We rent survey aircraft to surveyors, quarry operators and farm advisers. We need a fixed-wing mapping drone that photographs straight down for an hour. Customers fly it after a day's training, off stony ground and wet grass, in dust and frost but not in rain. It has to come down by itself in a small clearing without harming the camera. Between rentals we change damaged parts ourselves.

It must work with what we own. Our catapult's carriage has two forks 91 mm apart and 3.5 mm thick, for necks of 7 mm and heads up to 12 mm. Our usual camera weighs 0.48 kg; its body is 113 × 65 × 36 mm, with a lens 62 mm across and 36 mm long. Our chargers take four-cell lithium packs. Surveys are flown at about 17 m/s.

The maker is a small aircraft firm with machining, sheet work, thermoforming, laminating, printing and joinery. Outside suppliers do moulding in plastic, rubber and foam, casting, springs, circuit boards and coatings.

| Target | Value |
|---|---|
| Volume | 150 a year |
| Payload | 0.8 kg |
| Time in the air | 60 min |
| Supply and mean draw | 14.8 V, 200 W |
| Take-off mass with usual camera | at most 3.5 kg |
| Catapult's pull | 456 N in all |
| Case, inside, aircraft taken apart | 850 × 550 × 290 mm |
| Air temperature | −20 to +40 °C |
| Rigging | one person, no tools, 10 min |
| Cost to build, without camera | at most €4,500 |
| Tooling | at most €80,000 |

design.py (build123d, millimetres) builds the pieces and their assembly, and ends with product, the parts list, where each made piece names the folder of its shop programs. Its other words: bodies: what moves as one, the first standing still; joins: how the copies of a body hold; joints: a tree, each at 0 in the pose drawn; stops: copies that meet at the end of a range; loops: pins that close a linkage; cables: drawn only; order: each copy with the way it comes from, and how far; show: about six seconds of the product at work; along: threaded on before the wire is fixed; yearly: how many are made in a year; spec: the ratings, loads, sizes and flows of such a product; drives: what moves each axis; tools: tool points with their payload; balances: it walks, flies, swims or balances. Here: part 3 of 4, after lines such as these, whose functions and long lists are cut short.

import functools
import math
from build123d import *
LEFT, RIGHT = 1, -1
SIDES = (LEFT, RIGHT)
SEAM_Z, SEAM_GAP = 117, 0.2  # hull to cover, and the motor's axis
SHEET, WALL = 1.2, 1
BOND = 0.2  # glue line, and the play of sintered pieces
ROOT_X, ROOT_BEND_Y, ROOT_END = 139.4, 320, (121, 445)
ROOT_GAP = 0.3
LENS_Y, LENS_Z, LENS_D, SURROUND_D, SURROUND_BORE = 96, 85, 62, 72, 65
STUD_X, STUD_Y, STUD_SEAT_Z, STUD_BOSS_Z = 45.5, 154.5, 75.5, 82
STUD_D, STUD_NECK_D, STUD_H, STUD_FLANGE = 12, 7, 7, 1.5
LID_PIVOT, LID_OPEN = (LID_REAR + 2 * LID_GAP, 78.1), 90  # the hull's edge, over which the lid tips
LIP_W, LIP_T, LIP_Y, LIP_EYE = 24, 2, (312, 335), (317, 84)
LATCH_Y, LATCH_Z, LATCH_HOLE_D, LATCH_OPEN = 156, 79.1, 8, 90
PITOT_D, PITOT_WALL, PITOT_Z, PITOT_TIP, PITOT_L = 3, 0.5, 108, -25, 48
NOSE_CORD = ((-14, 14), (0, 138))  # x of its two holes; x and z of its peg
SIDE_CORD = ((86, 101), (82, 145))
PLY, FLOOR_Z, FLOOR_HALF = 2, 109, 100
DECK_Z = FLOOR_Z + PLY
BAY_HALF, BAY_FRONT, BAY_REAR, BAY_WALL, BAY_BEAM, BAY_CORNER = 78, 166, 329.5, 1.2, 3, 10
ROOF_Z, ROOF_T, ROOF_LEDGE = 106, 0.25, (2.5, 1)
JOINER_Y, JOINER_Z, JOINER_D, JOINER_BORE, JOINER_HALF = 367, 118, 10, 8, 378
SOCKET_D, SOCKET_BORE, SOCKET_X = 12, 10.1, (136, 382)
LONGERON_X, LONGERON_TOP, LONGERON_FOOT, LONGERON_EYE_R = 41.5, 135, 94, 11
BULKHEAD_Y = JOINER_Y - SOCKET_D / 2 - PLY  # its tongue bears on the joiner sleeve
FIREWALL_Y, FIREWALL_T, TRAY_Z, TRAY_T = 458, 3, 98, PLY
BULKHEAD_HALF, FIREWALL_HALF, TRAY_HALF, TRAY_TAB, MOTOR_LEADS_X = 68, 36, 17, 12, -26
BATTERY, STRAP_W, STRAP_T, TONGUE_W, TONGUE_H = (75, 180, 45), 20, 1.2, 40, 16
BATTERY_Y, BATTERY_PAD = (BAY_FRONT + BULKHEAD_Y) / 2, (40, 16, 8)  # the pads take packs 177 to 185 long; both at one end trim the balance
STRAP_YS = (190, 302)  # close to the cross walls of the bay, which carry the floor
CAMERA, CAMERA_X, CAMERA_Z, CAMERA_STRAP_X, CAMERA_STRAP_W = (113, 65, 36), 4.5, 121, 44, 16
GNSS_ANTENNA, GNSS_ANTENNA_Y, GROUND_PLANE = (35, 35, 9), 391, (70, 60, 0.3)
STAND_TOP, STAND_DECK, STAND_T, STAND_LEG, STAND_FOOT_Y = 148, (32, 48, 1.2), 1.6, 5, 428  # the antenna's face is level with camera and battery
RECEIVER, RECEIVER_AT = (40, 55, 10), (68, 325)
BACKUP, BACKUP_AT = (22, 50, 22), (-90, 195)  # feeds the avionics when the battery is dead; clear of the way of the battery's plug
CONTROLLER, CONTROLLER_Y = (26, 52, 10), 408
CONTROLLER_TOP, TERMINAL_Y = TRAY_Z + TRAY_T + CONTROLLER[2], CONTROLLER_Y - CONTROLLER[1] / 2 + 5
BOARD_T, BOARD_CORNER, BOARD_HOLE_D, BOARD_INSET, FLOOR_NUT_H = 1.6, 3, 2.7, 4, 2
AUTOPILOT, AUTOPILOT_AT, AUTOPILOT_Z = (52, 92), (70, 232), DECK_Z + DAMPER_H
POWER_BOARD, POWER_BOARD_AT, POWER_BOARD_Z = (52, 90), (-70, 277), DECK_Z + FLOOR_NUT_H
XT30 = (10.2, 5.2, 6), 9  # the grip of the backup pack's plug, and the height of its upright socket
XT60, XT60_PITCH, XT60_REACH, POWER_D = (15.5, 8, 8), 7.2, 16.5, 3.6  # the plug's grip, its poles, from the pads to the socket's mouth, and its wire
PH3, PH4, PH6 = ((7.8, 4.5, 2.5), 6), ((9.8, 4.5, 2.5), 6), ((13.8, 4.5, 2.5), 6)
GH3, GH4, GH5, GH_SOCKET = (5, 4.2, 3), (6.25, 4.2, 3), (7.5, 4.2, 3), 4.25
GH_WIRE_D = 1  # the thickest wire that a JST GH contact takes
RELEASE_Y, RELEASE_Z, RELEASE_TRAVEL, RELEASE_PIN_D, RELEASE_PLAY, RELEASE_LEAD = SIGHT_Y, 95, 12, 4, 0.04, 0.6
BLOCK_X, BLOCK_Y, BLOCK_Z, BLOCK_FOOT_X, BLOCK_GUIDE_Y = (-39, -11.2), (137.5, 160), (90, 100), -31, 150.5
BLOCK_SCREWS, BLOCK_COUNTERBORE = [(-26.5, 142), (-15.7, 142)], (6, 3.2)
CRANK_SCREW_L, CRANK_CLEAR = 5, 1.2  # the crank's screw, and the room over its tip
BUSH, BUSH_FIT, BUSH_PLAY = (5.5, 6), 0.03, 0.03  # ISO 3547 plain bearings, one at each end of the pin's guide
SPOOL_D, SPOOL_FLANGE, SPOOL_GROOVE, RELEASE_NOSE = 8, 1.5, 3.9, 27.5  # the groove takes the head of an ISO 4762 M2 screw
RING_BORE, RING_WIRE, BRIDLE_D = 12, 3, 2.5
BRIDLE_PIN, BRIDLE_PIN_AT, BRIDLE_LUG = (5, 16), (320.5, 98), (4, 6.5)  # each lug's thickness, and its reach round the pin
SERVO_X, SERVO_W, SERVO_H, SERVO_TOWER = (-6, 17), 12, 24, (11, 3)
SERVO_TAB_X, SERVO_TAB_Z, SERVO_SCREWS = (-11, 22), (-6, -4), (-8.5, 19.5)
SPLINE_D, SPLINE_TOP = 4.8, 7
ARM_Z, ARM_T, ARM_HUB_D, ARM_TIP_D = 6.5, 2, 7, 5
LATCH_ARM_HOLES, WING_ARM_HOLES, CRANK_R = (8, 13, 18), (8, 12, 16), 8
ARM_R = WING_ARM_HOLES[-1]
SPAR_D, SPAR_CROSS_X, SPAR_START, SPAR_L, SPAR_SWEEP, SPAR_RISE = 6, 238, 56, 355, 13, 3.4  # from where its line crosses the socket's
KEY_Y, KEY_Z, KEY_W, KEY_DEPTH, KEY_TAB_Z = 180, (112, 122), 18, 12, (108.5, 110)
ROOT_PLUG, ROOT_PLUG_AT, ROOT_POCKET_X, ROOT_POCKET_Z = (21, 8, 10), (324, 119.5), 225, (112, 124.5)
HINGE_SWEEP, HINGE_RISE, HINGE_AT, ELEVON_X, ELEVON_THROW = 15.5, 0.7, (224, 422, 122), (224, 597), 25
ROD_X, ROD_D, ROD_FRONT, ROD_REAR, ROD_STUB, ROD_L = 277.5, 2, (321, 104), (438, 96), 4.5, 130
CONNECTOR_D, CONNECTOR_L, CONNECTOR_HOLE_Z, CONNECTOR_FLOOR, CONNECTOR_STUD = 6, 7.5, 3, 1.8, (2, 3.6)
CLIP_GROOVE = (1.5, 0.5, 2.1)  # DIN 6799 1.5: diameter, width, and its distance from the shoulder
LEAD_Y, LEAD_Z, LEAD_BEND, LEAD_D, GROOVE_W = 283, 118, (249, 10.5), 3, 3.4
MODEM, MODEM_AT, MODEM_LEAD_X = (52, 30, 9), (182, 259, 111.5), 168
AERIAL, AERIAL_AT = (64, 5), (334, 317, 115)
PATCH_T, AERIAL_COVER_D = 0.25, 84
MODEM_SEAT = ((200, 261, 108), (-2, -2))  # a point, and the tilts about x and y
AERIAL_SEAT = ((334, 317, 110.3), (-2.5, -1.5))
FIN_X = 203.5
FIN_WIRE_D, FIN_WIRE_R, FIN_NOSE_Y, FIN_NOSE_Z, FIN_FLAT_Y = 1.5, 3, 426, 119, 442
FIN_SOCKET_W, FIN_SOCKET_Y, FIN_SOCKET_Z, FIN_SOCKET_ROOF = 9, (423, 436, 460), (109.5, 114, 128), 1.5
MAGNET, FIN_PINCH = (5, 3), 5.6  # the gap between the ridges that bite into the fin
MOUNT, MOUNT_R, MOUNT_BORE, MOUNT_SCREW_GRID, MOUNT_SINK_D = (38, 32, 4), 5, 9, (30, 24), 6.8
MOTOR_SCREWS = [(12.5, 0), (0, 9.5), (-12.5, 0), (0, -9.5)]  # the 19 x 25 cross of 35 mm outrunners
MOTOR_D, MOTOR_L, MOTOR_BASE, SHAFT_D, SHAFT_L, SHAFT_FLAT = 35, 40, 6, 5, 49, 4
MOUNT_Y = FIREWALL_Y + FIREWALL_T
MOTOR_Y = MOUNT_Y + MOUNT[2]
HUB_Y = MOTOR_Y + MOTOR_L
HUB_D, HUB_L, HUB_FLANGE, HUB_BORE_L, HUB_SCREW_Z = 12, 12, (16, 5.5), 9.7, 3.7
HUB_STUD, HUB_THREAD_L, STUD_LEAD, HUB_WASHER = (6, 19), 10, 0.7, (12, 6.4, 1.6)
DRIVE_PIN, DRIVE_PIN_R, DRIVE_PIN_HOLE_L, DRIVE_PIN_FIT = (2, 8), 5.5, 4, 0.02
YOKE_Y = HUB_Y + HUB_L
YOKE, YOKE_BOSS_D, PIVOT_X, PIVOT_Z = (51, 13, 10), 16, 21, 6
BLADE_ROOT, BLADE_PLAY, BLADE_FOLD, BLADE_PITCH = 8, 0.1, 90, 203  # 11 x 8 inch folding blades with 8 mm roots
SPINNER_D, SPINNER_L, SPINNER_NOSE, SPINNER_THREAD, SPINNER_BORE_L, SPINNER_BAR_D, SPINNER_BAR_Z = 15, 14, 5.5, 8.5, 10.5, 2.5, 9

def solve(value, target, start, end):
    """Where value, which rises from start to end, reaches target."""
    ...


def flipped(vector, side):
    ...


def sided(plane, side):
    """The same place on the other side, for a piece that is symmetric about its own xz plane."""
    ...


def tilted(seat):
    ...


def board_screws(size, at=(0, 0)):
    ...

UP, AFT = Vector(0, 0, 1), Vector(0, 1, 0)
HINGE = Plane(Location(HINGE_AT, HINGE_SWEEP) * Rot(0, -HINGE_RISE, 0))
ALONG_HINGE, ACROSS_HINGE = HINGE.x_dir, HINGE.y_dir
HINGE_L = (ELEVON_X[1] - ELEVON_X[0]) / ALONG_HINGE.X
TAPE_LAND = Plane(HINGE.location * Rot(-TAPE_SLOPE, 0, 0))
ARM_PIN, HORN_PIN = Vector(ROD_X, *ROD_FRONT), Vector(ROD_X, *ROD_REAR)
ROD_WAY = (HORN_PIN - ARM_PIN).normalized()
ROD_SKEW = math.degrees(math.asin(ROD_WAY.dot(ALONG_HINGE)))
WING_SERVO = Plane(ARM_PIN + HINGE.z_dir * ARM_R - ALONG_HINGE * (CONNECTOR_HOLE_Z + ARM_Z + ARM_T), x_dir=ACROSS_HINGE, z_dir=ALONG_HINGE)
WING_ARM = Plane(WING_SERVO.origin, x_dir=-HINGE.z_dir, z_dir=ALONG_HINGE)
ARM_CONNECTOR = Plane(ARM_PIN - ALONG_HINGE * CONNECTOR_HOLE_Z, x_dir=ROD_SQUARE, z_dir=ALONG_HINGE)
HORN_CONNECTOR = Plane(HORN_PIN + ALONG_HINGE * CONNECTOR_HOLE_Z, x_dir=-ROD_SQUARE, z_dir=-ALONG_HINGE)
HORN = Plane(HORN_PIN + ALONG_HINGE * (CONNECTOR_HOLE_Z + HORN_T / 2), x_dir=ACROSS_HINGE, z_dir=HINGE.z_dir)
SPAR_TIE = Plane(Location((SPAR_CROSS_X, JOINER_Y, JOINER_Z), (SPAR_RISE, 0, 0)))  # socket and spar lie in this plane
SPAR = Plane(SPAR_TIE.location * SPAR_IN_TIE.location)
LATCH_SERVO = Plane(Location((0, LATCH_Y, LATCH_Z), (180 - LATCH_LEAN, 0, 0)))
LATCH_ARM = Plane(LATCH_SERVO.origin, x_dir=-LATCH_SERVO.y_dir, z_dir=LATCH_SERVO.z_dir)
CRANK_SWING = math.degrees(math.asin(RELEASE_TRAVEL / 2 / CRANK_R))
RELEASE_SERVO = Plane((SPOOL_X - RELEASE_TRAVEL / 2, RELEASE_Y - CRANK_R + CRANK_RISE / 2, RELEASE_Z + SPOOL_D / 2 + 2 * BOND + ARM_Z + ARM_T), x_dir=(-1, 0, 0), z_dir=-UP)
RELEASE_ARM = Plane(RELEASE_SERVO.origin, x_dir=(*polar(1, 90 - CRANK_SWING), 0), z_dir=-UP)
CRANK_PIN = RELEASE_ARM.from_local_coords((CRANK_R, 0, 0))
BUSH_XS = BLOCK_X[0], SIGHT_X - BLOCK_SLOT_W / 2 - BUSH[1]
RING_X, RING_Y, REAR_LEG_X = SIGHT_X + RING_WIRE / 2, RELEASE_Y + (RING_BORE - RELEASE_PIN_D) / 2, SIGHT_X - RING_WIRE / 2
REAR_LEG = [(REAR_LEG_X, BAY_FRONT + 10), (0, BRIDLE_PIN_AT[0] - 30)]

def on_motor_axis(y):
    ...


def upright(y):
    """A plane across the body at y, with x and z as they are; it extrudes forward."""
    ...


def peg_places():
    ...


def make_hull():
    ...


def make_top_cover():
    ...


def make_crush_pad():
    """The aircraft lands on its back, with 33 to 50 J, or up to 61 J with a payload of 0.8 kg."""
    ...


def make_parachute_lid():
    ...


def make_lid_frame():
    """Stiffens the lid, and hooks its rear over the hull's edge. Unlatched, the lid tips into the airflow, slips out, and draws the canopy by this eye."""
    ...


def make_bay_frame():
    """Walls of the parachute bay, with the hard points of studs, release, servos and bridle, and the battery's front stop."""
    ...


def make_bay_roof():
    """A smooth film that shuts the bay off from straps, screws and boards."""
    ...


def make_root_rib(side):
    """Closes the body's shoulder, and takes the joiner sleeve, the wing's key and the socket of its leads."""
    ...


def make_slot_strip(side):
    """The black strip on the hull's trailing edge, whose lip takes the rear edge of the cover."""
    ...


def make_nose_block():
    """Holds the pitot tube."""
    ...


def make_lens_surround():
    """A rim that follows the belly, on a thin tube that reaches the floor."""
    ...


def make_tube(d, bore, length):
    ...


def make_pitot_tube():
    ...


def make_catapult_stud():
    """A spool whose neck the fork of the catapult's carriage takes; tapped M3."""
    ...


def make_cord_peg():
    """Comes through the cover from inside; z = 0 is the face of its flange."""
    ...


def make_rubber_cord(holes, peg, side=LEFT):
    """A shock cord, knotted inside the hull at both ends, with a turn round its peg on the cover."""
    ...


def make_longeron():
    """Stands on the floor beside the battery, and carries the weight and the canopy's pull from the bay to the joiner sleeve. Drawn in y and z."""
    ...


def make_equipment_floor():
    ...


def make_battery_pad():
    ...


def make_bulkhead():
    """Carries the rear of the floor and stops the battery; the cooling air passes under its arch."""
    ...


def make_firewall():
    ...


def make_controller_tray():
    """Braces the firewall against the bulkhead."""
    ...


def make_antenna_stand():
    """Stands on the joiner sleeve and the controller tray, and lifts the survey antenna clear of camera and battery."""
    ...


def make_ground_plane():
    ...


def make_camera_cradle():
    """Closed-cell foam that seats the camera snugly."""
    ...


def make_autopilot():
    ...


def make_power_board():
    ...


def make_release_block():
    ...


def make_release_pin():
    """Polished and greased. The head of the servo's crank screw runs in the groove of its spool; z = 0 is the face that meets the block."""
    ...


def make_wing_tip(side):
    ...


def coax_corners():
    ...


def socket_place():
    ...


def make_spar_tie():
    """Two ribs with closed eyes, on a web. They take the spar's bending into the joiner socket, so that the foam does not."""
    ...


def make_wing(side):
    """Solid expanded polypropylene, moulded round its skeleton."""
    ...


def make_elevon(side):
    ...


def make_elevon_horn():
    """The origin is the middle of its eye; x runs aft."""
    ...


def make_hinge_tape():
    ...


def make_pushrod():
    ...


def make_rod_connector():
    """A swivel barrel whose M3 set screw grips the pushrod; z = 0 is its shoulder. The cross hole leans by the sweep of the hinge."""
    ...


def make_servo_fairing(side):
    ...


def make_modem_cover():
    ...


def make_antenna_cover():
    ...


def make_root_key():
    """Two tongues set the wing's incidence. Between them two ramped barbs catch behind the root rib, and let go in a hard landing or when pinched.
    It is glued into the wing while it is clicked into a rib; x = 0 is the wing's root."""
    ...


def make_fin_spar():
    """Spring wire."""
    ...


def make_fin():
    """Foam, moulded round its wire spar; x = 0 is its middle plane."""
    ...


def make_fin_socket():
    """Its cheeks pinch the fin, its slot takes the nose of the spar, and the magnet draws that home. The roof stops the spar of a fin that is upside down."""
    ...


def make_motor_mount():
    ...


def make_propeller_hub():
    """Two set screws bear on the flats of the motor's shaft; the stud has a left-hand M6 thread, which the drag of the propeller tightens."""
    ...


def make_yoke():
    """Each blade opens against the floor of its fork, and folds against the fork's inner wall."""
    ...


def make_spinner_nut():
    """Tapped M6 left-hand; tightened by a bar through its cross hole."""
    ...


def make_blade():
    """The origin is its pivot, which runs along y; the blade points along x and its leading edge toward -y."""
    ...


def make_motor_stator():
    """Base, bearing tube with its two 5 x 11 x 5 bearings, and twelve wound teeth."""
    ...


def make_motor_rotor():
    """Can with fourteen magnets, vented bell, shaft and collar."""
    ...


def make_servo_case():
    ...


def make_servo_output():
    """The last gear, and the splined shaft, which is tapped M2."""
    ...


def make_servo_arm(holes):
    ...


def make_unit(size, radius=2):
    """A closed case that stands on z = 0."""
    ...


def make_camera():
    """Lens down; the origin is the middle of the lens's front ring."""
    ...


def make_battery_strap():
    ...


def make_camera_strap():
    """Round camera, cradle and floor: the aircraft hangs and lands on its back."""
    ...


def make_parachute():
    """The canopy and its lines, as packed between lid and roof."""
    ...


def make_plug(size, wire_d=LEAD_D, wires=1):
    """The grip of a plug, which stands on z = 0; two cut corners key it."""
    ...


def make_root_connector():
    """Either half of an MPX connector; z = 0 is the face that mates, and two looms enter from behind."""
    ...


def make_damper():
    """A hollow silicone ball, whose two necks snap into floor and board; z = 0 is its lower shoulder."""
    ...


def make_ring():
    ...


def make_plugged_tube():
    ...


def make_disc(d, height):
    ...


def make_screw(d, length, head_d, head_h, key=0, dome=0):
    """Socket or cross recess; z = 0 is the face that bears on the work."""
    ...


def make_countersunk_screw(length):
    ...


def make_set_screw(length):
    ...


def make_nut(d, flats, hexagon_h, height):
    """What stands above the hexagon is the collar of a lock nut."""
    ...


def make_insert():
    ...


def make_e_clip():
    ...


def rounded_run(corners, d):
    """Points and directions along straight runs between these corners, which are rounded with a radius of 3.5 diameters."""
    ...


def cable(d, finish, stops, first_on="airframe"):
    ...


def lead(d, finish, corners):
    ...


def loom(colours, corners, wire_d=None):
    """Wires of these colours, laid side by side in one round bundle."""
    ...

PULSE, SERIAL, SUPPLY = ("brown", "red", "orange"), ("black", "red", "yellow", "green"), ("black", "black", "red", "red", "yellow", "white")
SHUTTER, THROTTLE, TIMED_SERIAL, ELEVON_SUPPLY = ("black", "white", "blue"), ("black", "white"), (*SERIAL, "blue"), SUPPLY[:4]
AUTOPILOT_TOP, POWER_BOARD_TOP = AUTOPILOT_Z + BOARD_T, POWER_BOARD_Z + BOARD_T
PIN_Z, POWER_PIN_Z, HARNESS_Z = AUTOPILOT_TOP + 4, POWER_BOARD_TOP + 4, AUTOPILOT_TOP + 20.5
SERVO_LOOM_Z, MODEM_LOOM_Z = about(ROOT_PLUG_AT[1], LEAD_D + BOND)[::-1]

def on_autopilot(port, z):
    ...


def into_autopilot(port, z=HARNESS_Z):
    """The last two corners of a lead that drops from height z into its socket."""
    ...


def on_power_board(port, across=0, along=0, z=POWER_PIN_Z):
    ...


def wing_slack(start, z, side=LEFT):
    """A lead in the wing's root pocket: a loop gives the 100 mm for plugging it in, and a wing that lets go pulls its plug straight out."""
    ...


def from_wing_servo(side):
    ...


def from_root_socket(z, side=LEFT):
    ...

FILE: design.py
def power_leads():
    """Battery to power board, on to the motor controller, and its three phases to the motor."""
    battery_front, lane_y = BATTERY_Y - BATTERY[1] / 2, 156
    for pole, colour in ((1, "red rubber"), (-1, "black rubber")):
        across, z = -pole * XT60_PITCH / 2, 148 + 2.5 * pole
        x, contact, plug_end = POWER_BOARD_AT[0] + across, XT60_REACH + 1, XT60_REACH + XT60[2] + 6
        yield lead(POWER_D, colour, [(-28, battery_front, z), (-28, lane_y, z), (x, lane_y, z), (x, 180, z), on_power_board("battery", across, -plug_end), on_power_board("battery", across, -contact)])
        yield lead(POWER_D, colour, [on_power_board("motor", across, contact), on_power_board("motor", across, plug_end), (x + 12, JOINER_Y - across / 2, 138), (across - 5, TERMINAL_Y, 135 - 2.5 * pole), (across - 5, TERMINAL_Y, CONTROLLER_TOP)])
    for k in (-1, 0, 1):
        y, z, entry_y = CONTROLLER_Y - 4 - 6 * k, SEAM_Z + 3.8 * k, MOTOR_Y + MOTOR_BASE / 2
        yield lead(POWER_D, "black rubber", [(-CONTROLLER[0] / 2, y, CONTROLLER_TOP - 4), (MOTOR_LEADS_X, y + 16, z - 2), (MOTOR_LEADS_X, FIREWALL_Y - 10, z), (MOTOR_LEADS_X, MOUNT_Y + 4, z), (0.4 - MOTOR_D / 2, entry_y, z)])


def bridle():
    """Two legs hang the aircraft level from the canopy. The front one ends in the ring, the rear one turns round the bridle pin and ends in a soft eye;
    the release pin holds both, and frees both. A third cord ties the lid to the canopy's crown."""
    (pin_y, pin_z), turn, pack_y = BRIDLE_PIN_AT, (BRIDLE_PIN[0] + BRIDLE_D) / 2, LIP_Y[0] - 10
    run = rounded_run([(REAR_LEG_X, RELEASE_Y + RELEASE_PIN_D / 2, RELEASE_Z), (*REAR_LEG[0], RELEASE_Z), (*REAR_LEG[1], pin_z + turn), (0, pin_y, pin_z + turn)], BRIDLE_D)
    yield lead(BRIDLE_D, "yellow fabric", [(RING_X, RING_Y + RING_BORE / 2 + RING_WIRE, RELEASE_Z), (RING_X, RING_Y + RING_BORE, RELEASE_Z)])
    yield cable(BRIDLE_D, "yellow fabric", [*run, ((0, pin_y + turn, pin_z), -UP), ((0, pin_y, pin_z - turn), -AFT), ((0, pack_y, pin_z - turn), -AFT)])
    yield cable(1.5, "yellow fabric", [((0, *LIP_EYE), (1, 0, 0)), ((11, LIP_EYE[0] - 7, LIP_EYE[1] + 2), -AFT), ((11, pack_y, LIP_EYE[1] + 2), -AFT)], "lid")


def wiring():
    latch, release = LATCH_SERVO.from_local_coords((0, 0, -SERVO_H)), RELEASE_SERVO.from_local_coords((SERVO_X[0], 0, 3 - SERVO_H))
    receiver_top, antenna_z = DECK_Z + RECEIVER[2], STAND_TOP + GROUND_PLANE[2] + GNSS_ANTENNA[2] / 2
    aerial_rim = Vector(AERIAL_AT) + (Vector(*coax_corners()[-1], AERIAL_AT[2]) - Vector(AERIAL_AT)).normalized() * (AERIAL[0] / 2)
    supply_x, receiver_x, behind_y = on_power_board("autopilot")[0], on_autopilot("receiver", 0)[0], JOINER_Y + 9
    return [
        *power_leads(),
        *loom(SUPPLY, [on_power_board("autopilot"), on_power_board("autopilot", z=HARNESS_Z), (supply_x, 167, HARNESS_Z), (-supply_x, 167, HARNESS_Z), *into_autopilot("power")]),
        *loom(ELEVON_SUPPLY, [on_power_board("elevons"), on_power_board("elevons", z=HARNESS_Z), (supply_x, JOINER_Y - 9, HARNESS_Z), (-supply_x, JOINER_Y - 9, HARNESS_Z), *into_autopilot("elevons")]),
        *loom(("black", "red"), [(BACKUP_AT[0], BACKUP_AT[1] + BACKUP[1] / 2, DECK_Z + BACKUP[2] - 5), on_power_board("backup", z=HARNESS_Z + 9), on_power_board("backup")]),
        *(wire for side in SIDES for wire in loom(PULSE, from_wing_servo(side))),
        *loom(PULSE, [*from_root_socket(SERVO_LOOM_Z), (102, 290, 130), (95, 276, HARNESS_Z), *into_autopilot("left")]),
        *loom(PULSE, [*from_root_socket(SERVO_LOOM_Z, RIGHT), (-100, 345, 123), (-76, behind_y, 127), (59, behind_y, 127), (59, 345, HARNESS_Z), *into_autopilot("right")]),
        *loom(PULSE, [latch, latch + Vector(0, 0, 22), (40, 157, 127), (59, 168, HARNESS_Z), *into_autopilot("latch")]),
        *loom(PULSE, [release, release + Vector(10, 0, 0), (-8, 146, 131), (56, 148, 134), (69, 164, HARNESS_Z), *into_autopilot("release")]),
        *loom(THROTTLE, [(9, TERMINAL_Y, CONTROLLER_TOP), (9, TERMINAL_Y, 134), (69, JOINER_Y + 5, 134), *into_autopilot("motor")]),
        *loom(SERIAL, wing_slack([(MODEM_LEAD_X, MODEM_AT[1] + MODEM[1] / 2, MODEM_LOOM_Z)], MODEM_LOOM_Z)),
        *loom(SERIAL, [*from_root_socket(MODEM_LOOM_Z), (108, 290, 120), (102, 262, HARNESS_Z), *into_autopilot("modem")], GH_WIRE_D),
        lead(1.8, "black rubber", [*((x, y, LEAD_Z) for x, y in coax_corners()[:-1]), (aerial_rim.X, aerial_rim.Y, LEAD_Z)]),
        *loom(TIMED_SERIAL, [(receiver_x, RECEIVER_AT[1] - 15, receiver_top), (receiver_x, RECEIVER_AT[1] - 15, HARNESS_Z), *into_autopilot("receiver")]),
        lead(1.8, "black rubber", [(GNSS_ANTENNA[0] / 2, GNSS_ANTENNA_Y - 10, antenna_z), (42, GNSS_ANTENNA_Y - 10, antenna_z), (76, RECEIVER_AT[1] + 20, HARNESS_Z), (76, RECEIVER_AT[1] + 20, receiver_top)]),
        *loom(SHUTTER, [(CAMERA_X + CAMERA[0] / 2, 112, 143), (80, 112, 141), *into_autopilot("camera")], GH_WIRE_D),
        lead(4, "white silicone", [(0, PITOT_TIP + PITOT_L, PITOT_Z), (0, 28, PITOT_Z), (6, 44, 103), (48, 64, 104), (66, 112, 102), (74, 148, 102), (74, 148, 147), *into_autopilot("pitot", 147)]),
        *bridle(),
    ]


# ================================================================ assembly
def fit(plane, side):
    return sided(plane, side).location


if __name__ == "__main__":
    servo_case, servo_output = make_servo_case(), make_servo_output()
    servos = [fit(WING_SERVO, LEFT), fit(WING_SERVO, RIGHT), LATCH_SERVO.location, RELEASE_SERVO.location]
    arms = [fit(WING_ARM, LEFT), fit(WING_ARM, RIGHT), LATCH_ARM.location, RELEASE_ARM.location]
    connectors = [fit(plane, side) for side in SIDES for plane in (ARM_CONNECTOR, HORN_CONNECTOR)]
    board_feet = [Pos(*at) for at in board_screws(POWER_BOARD, POWER_BOARD_AT)]
    root_faces = [fit(Plane((ROOT_X, *ROOT_PLUG_AT), x_dir=AFT, z_dir=(1, 0, 0)), side) for side in SIDES]
    mount_holes = [on_motor_axis(FIREWALL_Y).location * at * Rot(180, 0, 0) for at in GridLocations(*MOUNT_SCREW_GRID, 2, 2)]
    pivots = [on_motor_axis(YOKE_Y).location * Rot(0, 0, turn) * Pos(PIVOT_X, 0, PIVOT_Z) for turn in (0, 180)]
    rod_top = CONNECTOR_HOLE_Z + ROD_D / 2 / math.cos(math.radians(ROD_SKEW)) + 1.15 * math.tan(math.radians(ROD_SKEW))
    blade, fin, fin_socket, key, horn = make_blade(), make_fin(), make_fin_socket(), make_root_key(), make_elevon_horn()
    stud, peg, connector, rod, tape = make_catapult_stud(), make_cord_peg(), make_rod_connector(), make_pushrod(), make_hinge_tape()
    cap_screw = functools.cache(lambda length: make_screw(3, length, 5.5, 3, key=2.5))
    arm_screw, tapping_screw, board_screw = make_screw(2, 5, 4, 1.6, dome=1), make_screw(2.2, 6.5, 4.2, 1.8, dome=1), make_screw(2.5, 10, 5, 2.1, dome=1.2)
    washer, battery_strap, camera_strap, longeron = make_tube(7, 3.2, 0.5), make_battery_strap(), make_camera_strap(), make_longeron()
    crank = RELEASE_ARM.location * Pos(CRANK_R, 0, ARM_Z)
    assembly = Compound(children=[
        Location() * make_hull(),  # Hull-1
        Location() * make_top_cover(),  # Top cover-1
        Location() * make_crush_pad(),  # Crush pad-1
        *[place.offset(-WALL - BOND).location * peg for place in peg_places()],  # Cord peg
        Location() * make_rubber_cord(*NOSE_CORD),  # Nose cord-1
        Location() * make_rubber_cord(*SIDE_CORD, LEFT),  # Left cord-1
        Location() * make_rubber_cord(*SIDE_CORD, RIGHT),  # Right cord-1
        Location() * make_slot_strip(LEFT),  # Left slot strip-1
        Location() * make_slot_strip(RIGHT),  # Right slot strip-1
        Location() * make_root_rib(LEFT),  # Left root rib-1
        Location() * make_root_rib(RIGHT),  # Right root rib-1
        Location() * make_nose_block(),  # Nose block-1
        Plane((0, PITOT_TIP, PITOT_Z), z_dir=AFT).location * make_pitot_tube(),  # Pitot tube-1
        Pos(0, LENS_Y, 0) * make_lens_surround(),  # Lens surround-1
        Location() * make_bay_frame(),  # Bay frame-1
        Pos(0, 0, ROOF_Z) * make_bay_roof(),  # Bay roof-1
        *[Pos(side * STUD_X, STUD_Y, STUD_SEAT_Z - STUD_H) * stud for side in SIDES],  # Catapult stud
        *[Pos(side * STUD_X, STUD_Y, STUD_BOSS_Z) * washer for side in SIDES],  # Stud washer
        *[Pos(side * STUD_X, STUD_Y, STUD_BOSS_Z + 0.5) * cap_screw(12) for side in SIDES],  # Stud screw, thread lock
        Location() * make_parachute_lid(),  # Parachute lid-1
        Location() * make_lid_frame(),  # Lid frame-1
        Plane((-BRIDLE_PIN[1] / 2, *BRIDLE_PIN_AT), z_dir=(1, 0, 0)).location * make_disc(*BRIDLE_PIN),  # Bridle pin-1
        Location() * make_parachute(),  # Parachute-1
        Location() * make_release_block(),  # Release block-1
        *[Plane((x, RELEASE_Y, RELEASE_Z), z_dir=(1, 0, 0)).location * make_tube(BUSH[0] + BUSH_FIT, RELEASE_PIN_D + BUSH_PLAY, BUSH[1]) for x in BUSH_XS],  # Release bush
        *[Pos(*at, BLOCK_Z[0]) * make_insert() for at in BLOCK_SCREWS],  # Insert
        *[Pos(*at, BLOCK_Z[1] - BLOCK_COUNTERBORE[1]) * cap_screw(12) for at in BLOCK_SCREWS],  # Block screw, thread lock
        Plane((BLOCK_X[0], RELEASE_Y, RELEASE_Z), z_dir=(1, 0, 0)).location * make_release_pin(),  # Release pin-1
        Plane((RING_X, RING_Y, RELEASE_Z), z_dir=(1, 0, 0)).location * make_ring(),  # Riser ring-1
        crank * Pos(0, 0, ARM_T) * make_screw(2, CRANK_SCREW_L, 3.8, 2, key=1.5),  # Crank screw-1
        crank * Rot(180, 0, 0) * make_nut(2, 4, 1.6, 2.2),  # Crank nut-1
        *[place * servo_case for place in servos],  # Servo case
        *[place * servo_output for place in arms],  # Servo output
        *[place * make_servo_arm(WING_ARM_HOLES) for place in arms[:2]],  # Servo arm
        arms[2] * make_servo_arm(LATCH_ARM_HOLES),  # Latch arm-1
        arms[3] * make_servo_arm((CRANK_R,)),  # Crank arm-1
        *[place * Pos(0, 0, ARM_Z + ARM_T) * arm_screw for place in arms],  # Arm screw, thread lock
        *[place * Pos(x, 0, SERVO_TAB_Z[0]) * Rot(180, 0, 0) * tapping_screw for place in servos[2:] for x in SERVO_SCREWS],  # Servo screw
        Pos(0, 0, FLOOR_Z) * make_equipment_floor(),  # Equipment floor-1

        *[Pos(0, 0, DECK_Z) * upright(y).location * make_battery_pad() for y in (BAY_FRONT + BATTERY_PAD[2], BULKHEAD_Y)],  # Battery pad
        *[Plane.YZ.offset(side * LONGERON_X - PLY / 2).location * longeron for side in SIDES],  # Longeron
        upright(BULKHEAD_Y + PLY).location * make_bulkhead(),  # Bulkhead-1
        upright(MOUNT_Y).location * make_firewall(),  # Firewall-1
        Pos(0, 0, TRAY_Z) * make_controller_tray(),  # Controller tray-1
        Pos(0, CONTROLLER_Y, TRAY_Z + TRAY_T) * make_unit(CONTROLLER),  # Motor controller-1
        Pos(0, BATTERY_Y, DECK_Z) * make_unit(BATTERY, 4),  # Battery-1
        Pos(*BACKUP_AT, DECK_Z) * make_unit(BACKUP),  # Backup pack-1
        *[Pos(0, y, 0) * battery_strap for y in STRAP_YS],  # Battery strap
        Pos(*AUTOPILOT_AT, AUTOPILOT_Z) * make_autopilot(),  # Autopilot-1
        *[Pos(*at, DECK_Z) * make_damper() for at in board_screws(AUTOPILOT, AUTOPILOT_AT)],  # Damper
        Pos(*POWER_BOARD_AT, POWER_BOARD_Z) * make_power_board(),  # Power board-1
        *[place * Pos(0, 0, DECK_Z) * make_nut(2.5, 5, FLOOR_NUT_H, FLOOR_NUT_H) for place in board_feet],  # Floor nut
        *[place * Pos(0, 0, FLOOR_Z) * Rot(180, 0, 0) * board_screw for place in board_feet],  # Board screw
        *[place * Pos(0, 0, POWER_BOARD_TOP) * make_nut(2.5, 5, 2, 2.75) for place in board_feet],  # Board nut
        *[Plane(on_power_board(port, along=way * XT60_REACH), x_dir=(1, 0, 0), z_dir=(0, way, 0)).location * make_plug(XT60, POWER_D, 2) for port, way in (("battery", -1), ("motor", 1))],  # Power plug
        *[Location(at, 90) * make_plug(PH6[0]) for at in (on_power_board("autopilot", z=POWER_BOARD_TOP + PH6[1]), on_autopilot("power", AUTOPILOT_TOP + PH6[1]))],  # Supply plug
        *[Location(at, 90) * make_plug(PH4[0]) for at in (on_power_board("elevons", z=POWER_BOARD_TOP + PH4[1]), on_autopilot("elevons", AUTOPILOT_TOP + PH4[1]))],  # Elevon supply plug
        *[face * Rot(180, 0, 0) * make_root_connector() for face in root_faces],  # Root socket
        *[face * make_root_connector() for face in root_faces],  # Root plug
        *[Location(on_autopilot(port, AUTOPILOT_TOP + PH3[1]), 90 * (port == "left")) * make_plug(PH3[0]) for port in ("left", "right", "latch", "release", "motor")],  # Pulse plug
        Location(on_power_board("backup", z=POWER_BOARD_TOP + XT30[1])) * make_plug(XT30[0]),  # Backup plug-1
        Location(on_autopilot("camera", AUTOPILOT_TOP + GH_SOCKET)) * make_plug(GH3),  # Camera plug-1
        Location(on_autopilot("modem", AUTOPILOT_TOP + GH_SOCKET), 90) * make_plug(GH4),  # Modem plug-1
        Location(on_autopilot("receiver", AUTOPILOT_TOP + GH_SOCKET)) * make_plug(GH5),  # Receiver plug-1
        Pos(*RECEIVER_AT, DECK_Z) * make_unit(RECEIVER),  # Survey receiver-1
        Pos(0, 0, DECK_Z) * make_camera_cradle(),  # Camera cradle-1
        Location() * make_antenna_stand(),  # Antenna stand-1
        Pos(0, GNSS_ANTENNA_Y, STAND_TOP) * make_ground_plane(),  # Ground plane-1
        Pos(0, GNSS_ANTENNA_Y, STAND_TOP + GROUND_PLANE[2]) * make_unit(GNSS_ANTENNA, 5),  # Survey antenna-1
        Pos(0, LENS_Y, LENS_Z) * make_camera(),  # Camera-1
        *[Pos(side * CAMERA_STRAP_X, 0, 0) * camera_strap for side in SIDES],  # Camera strap
        Plane((-SOCKET_X[0] + 0.3, JOINER_Y, JOINER_Z), z_dir=(1, 0, 0)).location * make_tube(SOCKET_D, SOCKET_BORE, 2 * SOCKET_X[0] - 0.6),  # Joiner sleeve-1
        Plane((-JOINER_HALF, JOINER_Y, JOINER_Z), z_dir=(1, 0, 0)).location * make_tube(JOINER_D, JOINER_BORE, 2 * JOINER_HALF),  # Wing joiner-1
        Location() * make_wing(LEFT),  # Left wing-1
        Location() * make_wing(RIGHT),  # Right wing-1
        Location() * make_wing_tip(LEFT),  # Left wing tip-1
        Location() * make_wing_tip(RIGHT),  # Right wing tip-1
        *[fit(socket_place(), side) * make_plugged_tube() for side in SIDES],  # Joiner socket
        *[fit(SPAR, side) * make_tube(SPAR_D, SPAR_D - 2, SPAR_L) for side in SIDES],  # Spar
        *[fit(SPAR_TIE, side) * Rot(180 * (side == RIGHT), 0, 0) * make_spar_tie() for side in SIDES],  # Spar tie
        *[fit(Plane((ROOT_X + ROOT_GAP, KEY_Y, 0)), side) * key for side in SIDES],  # Root key
        Location() * make_elevon(LEFT),  # Left elevon-1
        Location() * make_elevon(RIGHT),  # Right elevon-1
        *[fit(TAPE_LAND, side) * tape for side in SIDES],  # Hinge tape
        *[fit(HORN, side) * horn for side in SIDES],  # Elevon horn
        *[fit(Plane(ARM_PIN - ROD_WAY * ROD_STUB, z_dir=ROD_WAY), side) * rod for side in SIDES],  # Pushrod
        *[place * connector for place in connectors],  # Rod connector
        *[place * Pos(0, 0, rod_top + 3) * make_set_screw(3) for place in connectors],  # Rod screw, thread lock
        *[place * Pos(0, 0, -CLIP_GROOVE[2] - 0.45) * make_e_clip() for place in connectors],  # Connector clip
        Location() * make_servo_fairing(LEFT),  # Left servo fairing-1
        Location() * make_servo_fairing(RIGHT),  # Right servo fairing-1
        Pos(*MODEM_AT) * make_unit(MODEM),  # Radio modem-1
        Pos(*AERIAL_AT) * make_disc(*AERIAL),  # Radio antenna-1
        tilted(MODEM_SEAT).offset(-PATCH_T).location * make_modem_cover(),  # Modem cover-1
        tilted(AERIAL_SEAT).offset(-PATCH_T).location * make_antenna_cover(),  # Antenna cover-1
        *[Pos(side * FIN_X, 0, 0) * fin for side in SIDES],  # Fin
        *[Pos(side * FIN_X, 0, 0) * make_fin_spar() for side in SIDES],  # Fin spar
        *[Pos(side * FIN_X, 0, 0) * fin_socket for side in SIDES],  # Fin socket
        *[Plane((side * FIN_X, FIN_SOCKET_Y[0], FIN_NOSE_Z), z_dir=AFT).location * make_disc(*MAGNET) for side in SIDES],  # Fin magnet
        on_motor_axis(MOUNT_Y).location * make_motor_mount(),  # Motor mount-1
        *[place * washer for place in mount_holes],  # Mount washer
        *[place * Pos(0, 0, 0.5) * cap_screw(8) for place in mount_holes],  # Mount screw, thread lock
        *[on_motor_axis(MOUNT_Y + 0.04).location * Pos(*at) * Rot(180, 0, 0) * make_countersunk_screw(8) for at in MOTOR_SCREWS],  # Motor screw, thread lock
        on_motor_axis(MOTOR_Y).location * make_motor_stator(),  # Motor stator-1
        on_motor_axis(MOTOR_Y).location * make_motor_rotor(),  # Motor rotor-1
        on_motor_axis(HUB_Y).location * make_propeller_hub(),  # Propeller hub-1
        *[on_motor_axis(HUB_Y + HUB_SCREW_Z).location * Rot(turn, 0, 0) * Pos(0, 0, SHAFT_FLAT / 2 + 4) * make_set_screw(4) for turn in (90, -90)],  # Hub screw, thread lock
        on_motor_axis(YOKE_Y - DRIVE_PIN_HOLE_L + 0.5).location * Pos(DRIVE_PIN_R, 0, 0) * make_disc(*DRIVE_PIN),  # Drive pin-1
        on_motor_axis(YOKE_Y).location * make_yoke(),  # Yoke-1
        on_motor_axis(YOKE_Y + YOKE[2]).location * make_tube(*HUB_WASHER),  # Spinner washer-1
        on_motor_axis(YOKE_Y + YOKE[2] + HUB_WASHER[2]).location * make_spinner_nut(),  # Spinner nut-1
        *[place * blade for place in pivots],  # Propeller blade
        *[place * Rot(90, 0, 0) * Pos(0, 0, YOKE[1] / 2) * cap_screw(18) for place in pivots],  # Pivot screw
        *[place * Rot(-90, 0, 0) * Pos(0, 0, YOKE[1] / 2) * make_nut(3, 5.5, 2.4, 4) for place in pivots],  # Pivot nut
    ])


# ================================================================ product
def made(folder, material, finish, **more):
    return {"folder": folder, "material": material, "finish": finish, **more}


def bought(name, material, finish, grams, **more):
    return {"bought": name, "material": material, "finish": finish, "grams": grams, **more}


def thread(d, pitch, start, end, male=False):
    return {"male": male, "d": d, "pitch": pitch, "from": list(start), "to": list(end)}


def copies(name, *numbers):
    return [f"{name}-{n}" for n in numbers]


def put(names, way=None, travel=40, **more):
    step = {"put": [names] if isinstance(names, str) else names, **more}
    return {**step, "from": xyz(way), "travel": travel} if way else step


def xyz(vector, side=LEFT):
    return [round(v, 4) + 0.0 for v in flipped(vector, side)]


def hinge(name, on, at, axis, side=LEFT, **more):
    """A hinge that moves the body of the same name; on the right side it turns as the left one's mirror image."""
    return {"name": name, "type": "hinge", "on": on, "moves": name, "at": xyz(at, side), "axis": xyz(Vector(axis) * side, side), **more}


def servo_angle(elevon):
    """The angle of the servo's arm that sets the elevon at this angle."""
    pin = Vertex(HORN_PIN).rotate(Axis(HINGE_AT, ALONG_HINGE), elevon)
    span = lambda angle: -(Vector(pin) - Vector(Vertex(ARM_PIN).rotate(Axis(WING_SERVO.origin, ALONG_HINGE), angle))).length
    return round(solve(span, -(HORN_PIN - ARM_PIN).length, -70, 70), 1)


WHITE, GREY, ORANGE, BLACK = "#eeeeec paint", "#d2d2d0 plastic", "#e2481c paint", "black plastic"
CARBON = ("carbon fibre", "#1c1c1e plastic")
SERVO = "digital servo 23 x 12 x 27, 5 V, 1.5 A stalled, 0.35 N m, metal gears 300:1, ball bearing, potentiometer"
MOTOR = "brushless outrunner motor 3540, 700 Kv, 14.8 V, 550 W, 0.5 N m peak, sensorless"
WINGS = (("Left", 1, LEFT), ("Right", 2, RIGHT))
SERVO_RANGE = [servo_angle(-ELEVON_THROW), servo_angle(ELEVON_THROW)]
DOWN, FORWARD, ACROSS = -UP, -AFT, Vector(1, 0, 0)


def servo_parts(n, arm):
    return [f"Servo output-{n}", arm, f"Arm screw, thread lock-{n}"]


def wing_steps(name, n, side):
    """One wing, built aside."""
    out = flipped(ALONG_HINGE, side)
    at_arm, at_horn = 2 * n - 1, 2 * n
    radio = [put(["Radio modem-1", "Radio antenna-1"], DOWN), put(["Modem cover-1", "Antenna cover-1"], DOWN)] if side == LEFT else []
    return [
        put(f"Spar tie-{n}"),
        put(f"Joiner socket-{n}", flipped(-ACROSS, side), 260),
        put(f"Spar-{n}", flipped(SPAR.z_dir, side), 120),
        put(f"{name} wing-1", in_place="poured"),  # the beads are blown into the mould round these three
        put(f"{name} wing tip-1", flipped(SPAR.z_dir, side), 100),
        put(f"Root key-{n}", flipped(-ACROSS, side)),
        {"group": f"{name} fin socket", "steps": [put(f"Fin socket-{n}"), put(f"Fin magnet-{n}", FORWARD)]},
        put(f"@{name} fin socket", AFT, 70),
        {"group": f"{name} servo", "steps": [
            put([f"Servo case-{n}", f"Servo output-{n}"]), put(f"Servo arm-{n}", out), put(f"Arm screw, thread lock-{n}", out),
            put(f"Rod connector-{at_arm}", out), put(f"Connector clip-{at_arm}", flipped(-ARM_CONNECTOR.x_dir, side), 10)]},
        put(f"@{name} servo", DOWN),
        {"group": f"{name} elevon", "steps": [
            put(f"{name} elevon-1"), put(f"Elevon horn-{n}", DOWN),
            put(f"Rod connector-{at_horn}", -out), put(f"Connector clip-{at_horn}", flipped(-HORN_CONNECTOR.x_dir, side), 10)]},
        put(f"@{name} elevon", AFT, 100),
        put(f"Hinge tape-{n}", UP),
        put(f"Pushrod-{n}", flipped(ROD_WAY, side), 150),
        put(f"Rod screw, thread lock-{at_arm}", out, 4),
        put(f"Rod screw, thread lock-{at_horn}", -out, 10),
        put(f"{name} servo fairing-1", DOWN),
        *radio,
    ]


product = {
    "name": "Geoscan Lite fixed-wing mapping survey drone",
    "yearly": 150,
    "pieces": {
        "Hull": made("hull", "ASA", WHITE),
        "Top cover": made("top_cover", "ABS", ORANGE),
        "Crush pad": made("crush_pad", "foam", "dark grey plastic"),
        "Parachute lid": made("parachute_lid", "ASA", WHITE),
        "Cord peg": made("cord_peg", "PC", "white plastic"),
        **{f"{name} slot strip": made(f"{name.lower()}_slot_strip", "PA12", BLACK) for name, _, _ in WINGS},
        **{f"{name} root rib": made(f"{name.lower()}_root_rib", "PA12", "dark grey plastic") for name, _, _ in WINGS},
        "Nose block": made("nose_block", "PA12", "white plastic"),
        "Pitot tube": made("pitot_tube", "brass C260", "brass"),
        "Lens surround": made("lens_surround", "PA12", BLACK),
        "Bay frame": made("bay_frame", "PA12", "white plastic"),
        "Bay roof": made("bay_roof", "PC", "white plastic"),
        "Lid frame": made("lid_frame", "PA12", "white plastic"),
        "Catapult stud": made("catapult_stud", "aluminium 7075-T6", "aluminium", threads=[thread(3, 0.5, (0, 0, STUD_H), (0, 0, 0))]),
        "Release block": made("release_block", "aluminium 6061-T6", "aluminium"),
        "Release pin": made("release_pin", "stainless steel 303", "stainless steel"),
        "Equipment floor": made("equipment_floor", "plywood", "plywood"),
        "Battery pad": made("battery_pad", "foam", "dark grey plastic"),
        "Longeron": made("longeron", "plywood", "plywood"),
        "Bulkhead": made("bulkhead", "plywood", "plywood"),
        "Firewall": made("firewall", "plywood", "plywood"),
        "Controller tray": made("controller_tray", "plywood", "plywood"),
        "Antenna stand": made("antenna_stand", "PA12", "white plastic"),
        "Ground plane": made("ground_plane", "aluminium 5052-H32", "aluminium"),
        "Camera cradle": made("camera_cradle", "foam", "dark grey plastic"),
        "Autopilot": made("autopilot", "FR4", "green plastic"),
        "Power board": made("power_board", "FR4", "green plastic"),
        **{f"{name} wing": made(f"{name.lower()}_wing", "foam", GREY) for name, _, _ in WINGS},
        **{f"{name} wing tip": made(f"{name.lower()}_wing_tip", "foam", "#e2481c plastic") for name, _, _ in WINGS},
        "Spar tie": made("spar_tie", "PA12", "white plastic"),
        **{f"{name} elevon": made(f"{name.lower()}_elevon", "foam", GREY) for name, _, _ in WINGS},
        **{f"{name} servo fairing": made(f"{name.lower()}_servo_fairing", "PC", GREY) for name, _, _ in WINGS},
        "Root key": made("root_key", "PA12", GREY),
        "Elevon horn": made("elevon_horn", "PA12", GREY),
        "Pushrod": made("pushrod", "stainless steel 304", "stainless steel"),
        "Rod connector": made("rod_connector", "stainless steel 303", "stainless steel"),
        "Modem cover": made("modem_cover", "PC", "#dadad8 plastic"),
        "Antenna cover": made("antenna_cover", "PC", "#dadad8 plastic"),
        "Fin": made("fin", "foam", "#eeeeec plastic"),
        "Fin spar": made("fin_spar", "spring steel", "zinc steel"),
        "Fin socket": made("fin_socket", "PA12", "dark grey plastic"),
        "Motor mount": made("motor_mount", "aluminium 6061-T6", "aluminium"),
        "Propeller hub": made("propeller_hub", "aluminium 7075-T6", "black anodised", threads=[thread(6, 1, (0, 0, HUB_L + HUB_STUD[1]), (0, 0, HUB_L + HUB_STUD[1] - HUB_THREAD_L), male=True)]),
        "Yoke": made("yoke", "aluminium 7075-T6", "black anodised"),
        "Spinner nut": made("spinner_nut", "aluminium 6061-T6", "black anodised", threads=[thread(6, 1, (0, 0, 0), (0, 0, SPINNER_THREAD))]),
        "Motor stator": bought(MOTOR, "steel", "dark grey paint", 80, threads=[thread(3, 0.5, (*at, 0), (*at, MOTOR_BASE)) for at in MOTOR_SCREWS]),
        "Motor rotor": bought(MOTOR, "steel", "#2a2a2c paint", 55),
        "Propeller blade": bought("folding propeller blade 11 x 8, carbon-filled nylon, 8 mm root", "PA6-GF30", "#2a2a2c plastic", 7),
        "Motor controller": bought("brushless motor controller 60 A, 4S, with brake", "FR4", "blue plastic", 45),
        "Servo case": bought(SERVO, "PA6-GF30", BLACK, 17),
        "Servo output": bought(SERVO, "steel", "brass", 2, threads=[thread(2, 0.4, (0, 0, SPLINE_TOP), (0, 0, SPLINE_TOP - 5))]),
        **{f"{name} arm": bought(f"servo arm, splined, {reach} mm", "PA6-GF30", "dark grey plastic", 0.5) for name, reach in (("Servo", ARM_R), ("Latch", LATCH_ARM_HOLES[-1]), ("Crank", CRANK_R))},
        "Battery": bought("lithium-polymer battery 4S 14.8 V 16 Ah with protection circuit and thermistor, XT60", "PET", "#30343c plastic", 1200),
        "Backup pack": bought("lithium-polymer battery 4S 14.8 V 0.3 Ah with protection circuit, XT30", "PET", "#30343c plastic", 40),
        "Battery strap": bought("hook-and-loop strap 20 x 330 with buckle", "fabric", "red fabric", 5, flexible=True),
        "Camera strap": bought("hook-and-loop strap 16 x 300", "fabric", "black fabric", 3.5, flexible=True),
        "Camera": bought("full-frame compact camera, 35 mm lens", "aluminium", "#161618 paint", 480),
        "Survey receiver": bought("dual-frequency GNSS receiver module 5 V 1 W", "aluminium", "aluminium", 30),
        "Survey antenna": bought("active dual-frequency GNSS patch antenna", "ceramic", "beige plastic", 30),
        "Radio modem": bought("radio modem module 868 MHz 5 V 1 W", "FR4", "blue plastic", 15),
        "Radio antenna": bought("loop antenna 868 MHz", "FR4", "green plastic", 10),
        "Parachute": bought("parachute 1.6 m, ripstop nylon, with slider on its lines, packed", "fabric", "orange fabric", 135),
        "Riser ring": bought("solid ring 12 x 3, hard stainless, polished", "stainless steel 316", "stainless steel", 2.6),
        "Release bush": bought("self-lubricating plain bearing 4 x 5.5 x 6, ISO 3547", "PTFE", "dark grey plastic", 0.1),
        **{f"{name} cord": bought("shock cord 2.5 mm", "rubber", "black rubber", 0.7) for name in ("Nose", "Left", "Right")},
        "Wing joiner": bought("carbon tube 10 x 8 x 756", *CARBON, 33),
        "Joiner sleeve": bought("carbon tube 12 x 10.1 x 271", *CARBON, 14),
        "Joiner socket": bought("carbon tube 12 x 10.1 x 246, one end plugged", *CARBON, 13),
        "Spar": bought("carbon tube 6 x 4 x 355", *CARBON, 8.7),
        "Hinge tape": bought("woven hinge tape 20 mm", "fabric", GREY, 1.5, flexible=True),
        "Damper": bought("snap-in silicone damping ball 6.5 x 5, 30 Shore A", "silicone", "blue rubber", 0.15),
        "Power plug": bought("plug XT60", "PA6", "yellow plastic", 3.5),
        "Backup plug": bought("plug XT30", "PA6", "yellow plastic", 1),
        "Supply plug": bought("plug JST PH, 6 ways", "PA6", "white plastic", 0.3),
        "Elevon supply plug": bought("plug JST PH, 4 ways", "PA6", "white plastic", 0.2),
        **{f"Root {half}": bought(f"{half} MPX, 8 gold-plated contacts, keyed, no latch", "PA6", "green plastic", 3) for half in ("socket", "plug")},
        "Pulse plug": bought("plug JST PH, 3 ways", "PA6", "white plastic", 0.2),
        **{f"{name} plug": bought(f"plug JST GH, latched, {ways} ways", "PA6", "beige plastic", 0.2) for name, ways in (("Camera", 3), ("Modem", 4), ("Receiver", 5))},
        "Spinner washer": {"bought": "ISO7089 M6"},
        "Fin magnet": {"bought": "MAGNET 5x3"},
        "Bridle pin": {"bought": "ISO2338 5x16", "finish": "stainless steel"},
        "Drive pin": {"bought": "ISO2338 2x8"},
        "Crank screw": {"bought": "ISO4762 M2x5"},
        "Crank nut": {"bought": "ISO10511 M2"},
        "Insert": {"bought": "INSERT M3x4"},
        "Stud screw, thread lock": {"bought": "ISO4762 M3x12"},
        "Stud washer": {"bought": "ISO7089 M3"},
        "Block screw, thread lock": {"bought": "ISO4762 M3x12"},
        "Mount screw, thread lock": {"bought": "ISO4762 M3x8"},
        "Mount washer": {"bought": "ISO7089 M3"},
        "Motor screw, thread lock": {"bought": "ISO10642 M3x8"},
        "Pivot screw": {"bought": "ISO4762 M3x18", "finish": "blackened steel"},
        "Pivot nut": {"bought": "ISO10511 M3", "finish": "blackened steel"},
        "Hub screw, thread lock": {"bought": "ISO4026 M3x4"},
        "Rod screw, thread lock": {"bought": "ISO4026 M3x3"},
        "Connector clip": {"bought": "DIN6799 1.5"},
        "Arm screw, thread lock": {"bought": "ISO7045 M2x5"},
        "Servo screw": {"bought": "TAPPING 2.2x6.5"},
        "Board screw": {"bought": "ISO7045 M2.5x10"},
        "Floor nut": {"bought": "ISO4032 M2.5"},
        "Board nut": {"bought": "ISO10511 M2.5"},
    },
    "bodies": {
        "airframe": ["Hull-1"],
        **{f"{name.lower()} servo": servo_parts(n, f"Servo arm-{n}") for name, n, _ in WINGS},
        **{f"{name.lower()} pushrod": [f"Pushrod-{n}", *(c for piece in ("Rod connector", "Rod screw, thread lock", "Connector clip") for c in copies(piece, 2 * n - 1, 2 * n))] for name, n, _ in WINGS},
        **{f"{name.lower()} elevon": [f"{name} elevon-1", f"Elevon horn-{n}"] for name, n, _ in WINGS},
        "propeller": ["Motor rotor-1", "Propeller hub-1", "Drive pin-1", "Yoke-1", "Spinner washer-1", "Spinner nut-1", *(c for piece in ("Hub screw, thread lock", "Pivot screw", "Pivot nut") for c in copies(piece, 1, 2))],
        "first blade": ["Propeller blade-1"],
        "second blade": ["Propeller blade-2"],
        "latch": servo_parts(3, "Latch arm-1"),
        "lid": ["Parachute lid-1", "Lid frame-1"],
        "release servo": [*servo_parts(4, "Crank arm-1"), "Crank screw-1", "Crank nut-1"],
        "release pin": ["Release pin-1"],
    },
    "joins": [
        *([piece, "Hull-1", "glue"] for piece in ("Bay frame-1", "Nose block-1", "Lens surround-1", "Bulkhead-1", "Firewall-1", "Left root rib-1", "Right root rib-1", "Left slot strip-1", "Right slot strip-1")),
        ["Pitot tube-1", "Nose block-1", "glue"],
        ["Controller tray-1", "Bulkhead-1", "glue"],
        ["Controller tray-1", "Firewall-1", "glue"],
        # controller, receiver, backup pack and the battery's pads sit on hook-and-loop tape, and peel off
        ["Motor controller-1", "Controller tray-1", "glue"],
        ["Survey receiver-1", "Equipment floor-1", "glue"],
        ["Backup pack-1", "Equipment floor-1", "glue"],
        ["Battery pad-1", "Bay frame-1", "glue"],
        ["Battery pad-2", "Bulkhead-1", "glue"],
        *([piece, "Equipment floor-1", "glue"] for piece in ("Bay frame-1", "Bulkhead-1", "Lens surround-1", "Camera cradle-1")),
        *(["Antenna stand-1", piece, "glue"] for piece in ("Joiner sleeve-1", "Controller tray-1", "Ground plane-1")),
        ["Survey antenna-1", "Ground plane-1", "glue"],
        *([damper, piece, "snap"] for damper in copies("Damper", 1, 2, 3, 4) for piece in ("Equipment floor-1", "Autopilot-1")),
        ["Bay roof-1", "Bay frame-1", "glue"],
        ["Crush pad-1", "Top cover-1", "glue"],
        *([bush, "Release block-1", "press"] for bush in copies("Release bush", 1, 2)),
        ["Camera-1", "Camera cradle-1", "press"],
        *([strap, piece, "tie"] for load in ("Battery", "Camera") for strap in copies(f"{load} strap", 1, 2) for piece in (f"{load}-1", "Equipment floor-1")),
        ["Parachute lid-1", "Lid frame-1", "glue"],
        ["Bridle pin-1", "Bay frame-1", "glue"],
        ["Drive pin-1", "Propeller hub-1", "press"],
        *([peg, "Top cover-1", "glue"] for peg in copies("Cord peg", 1, 2, 3)),
        # each cord is knotted to the hull, and only hooked over its peg
        *([cord, piece, "tie"] for n, cord in enumerate(("Nose cord-1", "Left cord-1", "Right cord-1"), 1) for piece in ("Hull-1", f"Cord peg-{n}")),
        *(join for name, n, _ in WINGS for join in (
            [f"Insert-{n}", "Bay frame-1", "press"],  # knurled, and melted in
            *([piece, f"{name} root rib-1", "glue"] for piece in ("Joiner sleeve-1", "Bay frame-1")),
            *([piece, f"Longeron-{n}", "glue"] for piece in ("Joiner sleeve-1", "Bay frame-1", "Equipment floor-1")),
            *([piece, f"Spar tie-{n}", "glue"] for piece in (f"Joiner socket-{n}", f"Spar-{n}")),
            *([f"{name} wing-1", piece, "overmould"] for piece in (f"Joiner socket-{n}", f"Spar tie-{n}", f"Spar-{n}")),
            [f"Spar-{n}", f"{name} wing tip-1", "glue"],
            [f"Root socket-{n}", f"{name} root rib-1", "glue"],
            # the fairing is taped on and the servo glued round its rim only, so that it can be changed
            *([piece, f"{name} wing-1", "glue"] for piece in (f"{name} wing tip-1", f"Root key-{n}", f"Fin socket-{n}", f"Servo case-{n}", f"{name} servo fairing-1", f"Hinge tape-{n}")),
            [f"Hinge tape-{n}", f"{name} elevon-1", "glue"],
            [f"Elevon horn-{n}", f"{name} elevon-1", "glue"],
            [f"Root key-{n}", f"{name} root rib-1", "snap"],
            [f"Fin-{n}", f"Fin spar-{n}", "overmould"],
            [f"Fin magnet-{n}", f"Fin socket-{n}", "glue"],
            [f"Fin spar-{n}", f"Fin magnet-{n}", "magnet"])),
        # the radio and its covers are held by tape
        *([piece, "Left wing-1", "glue"] for piece in ("Radio modem-1", "Radio antenna-1", "Modem cover-1", "Antenna cover-1")),
        *([f"Connector clip-{n}", f"Rod connector-{n}", "snap"] for n in range(1, 5)),
    ],
    "joints": [
        *(joint for name, n, side in WINGS for joint in (
            hinge(f"{name.lower()} servo", "airframe", WING_SERVO.origin, ALONG_HINGE, side, range=SERVO_RANGE),
            hinge(f"{name.lower()} pushrod", f"{name.lower()} servo", ARM_CONNECTOR.offset(-ARM_T / 2).origin, ALONG_HINGE, side),
            hinge(f"{name.lower()} elevon", "airframe", HINGE.from_local_coords((HINGE_L / 2, 0, 0)), ALONG_HINGE, side, range=[-ELEVON_THROW, ELEVON_THROW], flexes=f"Hinge tape-{n}"))),
        hinge("propeller", "airframe", on_motor_axis(MOTOR_Y + MOTOR_L / 2).origin, FORWARD),
        *(hinge(name, "propeller", (PIVOT_X, YOKE_Y + PIVOT_Z, SEAM_Z), UP, side, range=[0, BLADE_FOLD], holds_by="load") for name, side in (("first blade", LEFT), ("second blade", RIGHT))),
        hinge("latch", "airframe", LATCH_SERVO.origin, LATCH_SERVO.z_dir, range=[0, LATCH_OPEN]),
        # the lid has no pin and no stop: it tips on its lip, and by the end of this range has slipped out and flies on its cord
        hinge("lid", "airframe", (0, *LID_PIVOT), ACROSS, range=[0, LID_OPEN], after={"latch": LATCH_OPEN}, lifts_off=True, holds_by=["Latch arm-1", "Lid frame-1"]),
        hinge("release servo", "airframe", RELEASE_SERVO.origin, UP, range=[0, round(2 * CRANK_SWING, 1)]),
        {"name": "release pin", "type": "slide", "on": "airframe", "moves": "release pin", "at": [BLOCK_X[0], RELEASE_Y, RELEASE_Z], "axis": [-1, 0, 0], "range": [0, RELEASE_TRAVEL]},
    ],
    "loops": [
        *({"between": [f"{name.lower()} pushrod", f"{name.lower()} elevon"], "at": xyz(HORN.origin, side), "axis": xyz(ALONG_HINGE, side)} for name, _, side in WINGS),
        {"type": "slot", "between": ["release pin", "release servo"], "at": [CRANK_PIN.X, CRANK_PIN.Y, RELEASE_Z + SPOOL_D / 2 - 0.8], "axis": [0, 0, 1], "along": [0, 1, 0]},
    ],
    "stops": [
        *({"joint": name, "at": at, "between": [f"Propeller blade-{n}", "Yoke-1"]} for n, name in ((1, "first blade"), (2, "second blade")) for at in (0, BLADE_FOLD)),
        {"joint": "lid", "at": 0, "between": ["Parachute lid-1", "Bay frame-1"]},
        {"joint": "release pin", "at": 0, "between": ["Release pin-1", "Release block-1"]},
        {"joint": "release pin", "at": RELEASE_TRAVEL, "between": ["Release pin-1", "Bay frame-1"]},
    ],
    "drives": [
        {"joint": "propeller", "by": ["Motor stator-1", "Motor rotor-1"], "rated": 0.3, "peak": 0.5, "speed": 66000},
        *({"joint": joint, "by": [f"Servo case-{n}", f"Servo output-{n}"], "rated": 0.15, "peak": 0.35, "speed": 400} for n, joint in enumerate(("left servo", "right servo", "latch", "release servo"), 1)),
    ],
    "tools": [{"on": "Camera cradle-1", "at": [0, LENS_Y + LENS_D / 2 + 1, CAMERA_Z], "payload_kg": 0.8}],
    "balances": True,
    # Rails
    #   14.8 V, 29 A lasting and 50 A at peak: battery -> XT60 -> power board (shunt, surge diode) -> XT60 -> motor controller (60 A) -> three phases -> motor
    #     the 11 x 8 propeller loads the 700 Kv motor with 0.42 N m at 10100 rpm, standing, on a full pack: 33 A and 530 W
    #   5 V, 5 A, avionics: its own fuse and converter, ahead of the shunt -> six-way lead (AWG 26), with the current and voltage signals -> autopilot
    #     logic 0.3, modem 0.2, receiver 0.2, and latch and release servos stalled at 1.5 each: 3.7 A
    #     when the battery falls below 10 V, a switch on the power board feeds this converter, and nothing else, from the backup pack: 1.4 A at most
    #   5 V, 5 A, elevons: a second fuse and converter -> four-way lead (AWG 24) -> autopilot; both servos stalled: 3 A
    #   3.3 V, 0.3 A: regulator on the autopilot, fed by both 5 V rails through diodes -> controller, gyroscope, compass, barometer, airspeed sensor, memory card
    # From the autopilot; each servo and the modem has a resettable fuse, and the wings' leads pass through the root sockets and plugs
    #   four three-way leads (pulse, 5 V, ground): left and right elevon, latch and release servos, each with its own potentiometer
    #   throttle lead: motor controller, which is sensorless, and brakes the motor; with no pulse it is disarmed, and the servos stay live
    #   serial leads with 5 V: radio modem and survey receiver, each with a coaxial lead to its antenna
    #   shutter and exposure lead: camera, which has its own cell
    # There is no stop button: the autopilot disarms the motor, pulling the battery's plug cuts motor and elevons, and pulling the backup pack's plug then cuts the rest.
    # The canopy's lines, and the slack of the bridle and of the lid's cord, lie inside the pack
    "cables": wiring(),
    "order": [
        put("Hull-1"),
        {"group": "bay", "steps": [put("Bay frame-1"), put(copies("Insert", 1, 2), UP), put("Bridle pin-1", ACROSS, 20)]},
        put("@bay", UP, 60),
        put("Nose block-1", AFT, 20),
        put("Pitot tube-1", FORWARD, 60),
        *({"group": f"{name} root rib", "steps": [put(f"{name} root rib-1"), put(f"Root socket-{n}", flipped(ACROSS, side), 15)]} for name, n, side in WINGS),
        *(put(f"@{name} root rib", UP) for name, _, _ in WINGS),
        put(["Left slot strip-1", "Right slot strip-1"], AFT),
        put(copies("Catapult stud", 1, 2), DOWN),
        put(copies("Stud washer", 1, 2), path=[[0, 0, 14], [0, -15, 0], [0, 0, 30]]),
        put(copies("Stud screw, thread lock", 1, 2), UP),
        put(["Servo case-3", "Servo output-3"], UP, 60),
        put(copies("Servo screw", 1, 2), -LATCH_SERVO.z_dir),
        {"group": "release", "steps": [put("Release block-1"), put("Release bush-2", -ACROSS, 20), put("Release bush-1", -ACROSS, 20), put("Riser ring-1", AFT), put("Release pin-1", -ACROSS)]},
        put("@release", path=[[0, -5.5, 0.2], [0, 0, 4], [0, -10, 0], [0, 0, 40]]),
        put(copies("Block screw, thread lock", 1, 2), UP),
        {"group": "crank", "steps": [put("Crank arm-1"), put("Crank screw-1", DOWN), put("Crank nut-1", UP)]},
        {"group": "release servo", "steps": [put(["Servo case-4", "Servo output-4"]), put("@crank", DOWN), put("Arm screw, thread lock-4", DOWN)]},
        put("@release servo", path=[[0, -12, 0.3], [0, 0, 40]]),
        put(copies("Servo screw", 3, 4), UP),
        put("Lens surround-1", UP, 60),
        put("Bay roof-1", UP),
        {"group": "motor", "steps": [put(["Motor stator-1", "Motor rotor-1"]), put("Motor mount-1", FORWARD), put(copies("Motor screw, thread lock", 1, 2, 3, 4), FORWARD),
                                     put("Firewall-1", FORWARD), put(copies("Mount washer", 1, 2, 3, 4), FORWARD), put(copies("Mount screw, thread lock", 1, 2, 3, 4), FORWARD),
                                     put("Controller tray-1", FORWARD), put("Bulkhead-1", FORWARD), put("Motor controller-1", UP)]},
        put("@motor", UP, 70),
        {"group": "floor", "steps": [put("Equipment floor-1"), put(copies("Board screw", 1, 2, 3, 4), DOWN), put(copies("Floor nut", 1, 2, 3, 4), UP), put(copies("Damper", 1, 2, 3, 4), UP),
                                     put(["Autopilot-1", "Power board-1"], UP), put(copies("Board nut", 1, 2, 3, 4), UP), put(["Survey receiver-1", "Camera cradle-1"], UP)]},
        put("@floor", UP, 60),
        put(copies("Longeron", 1, 2), UP),
        put("Joiner sleeve-1", ACROSS, 300),
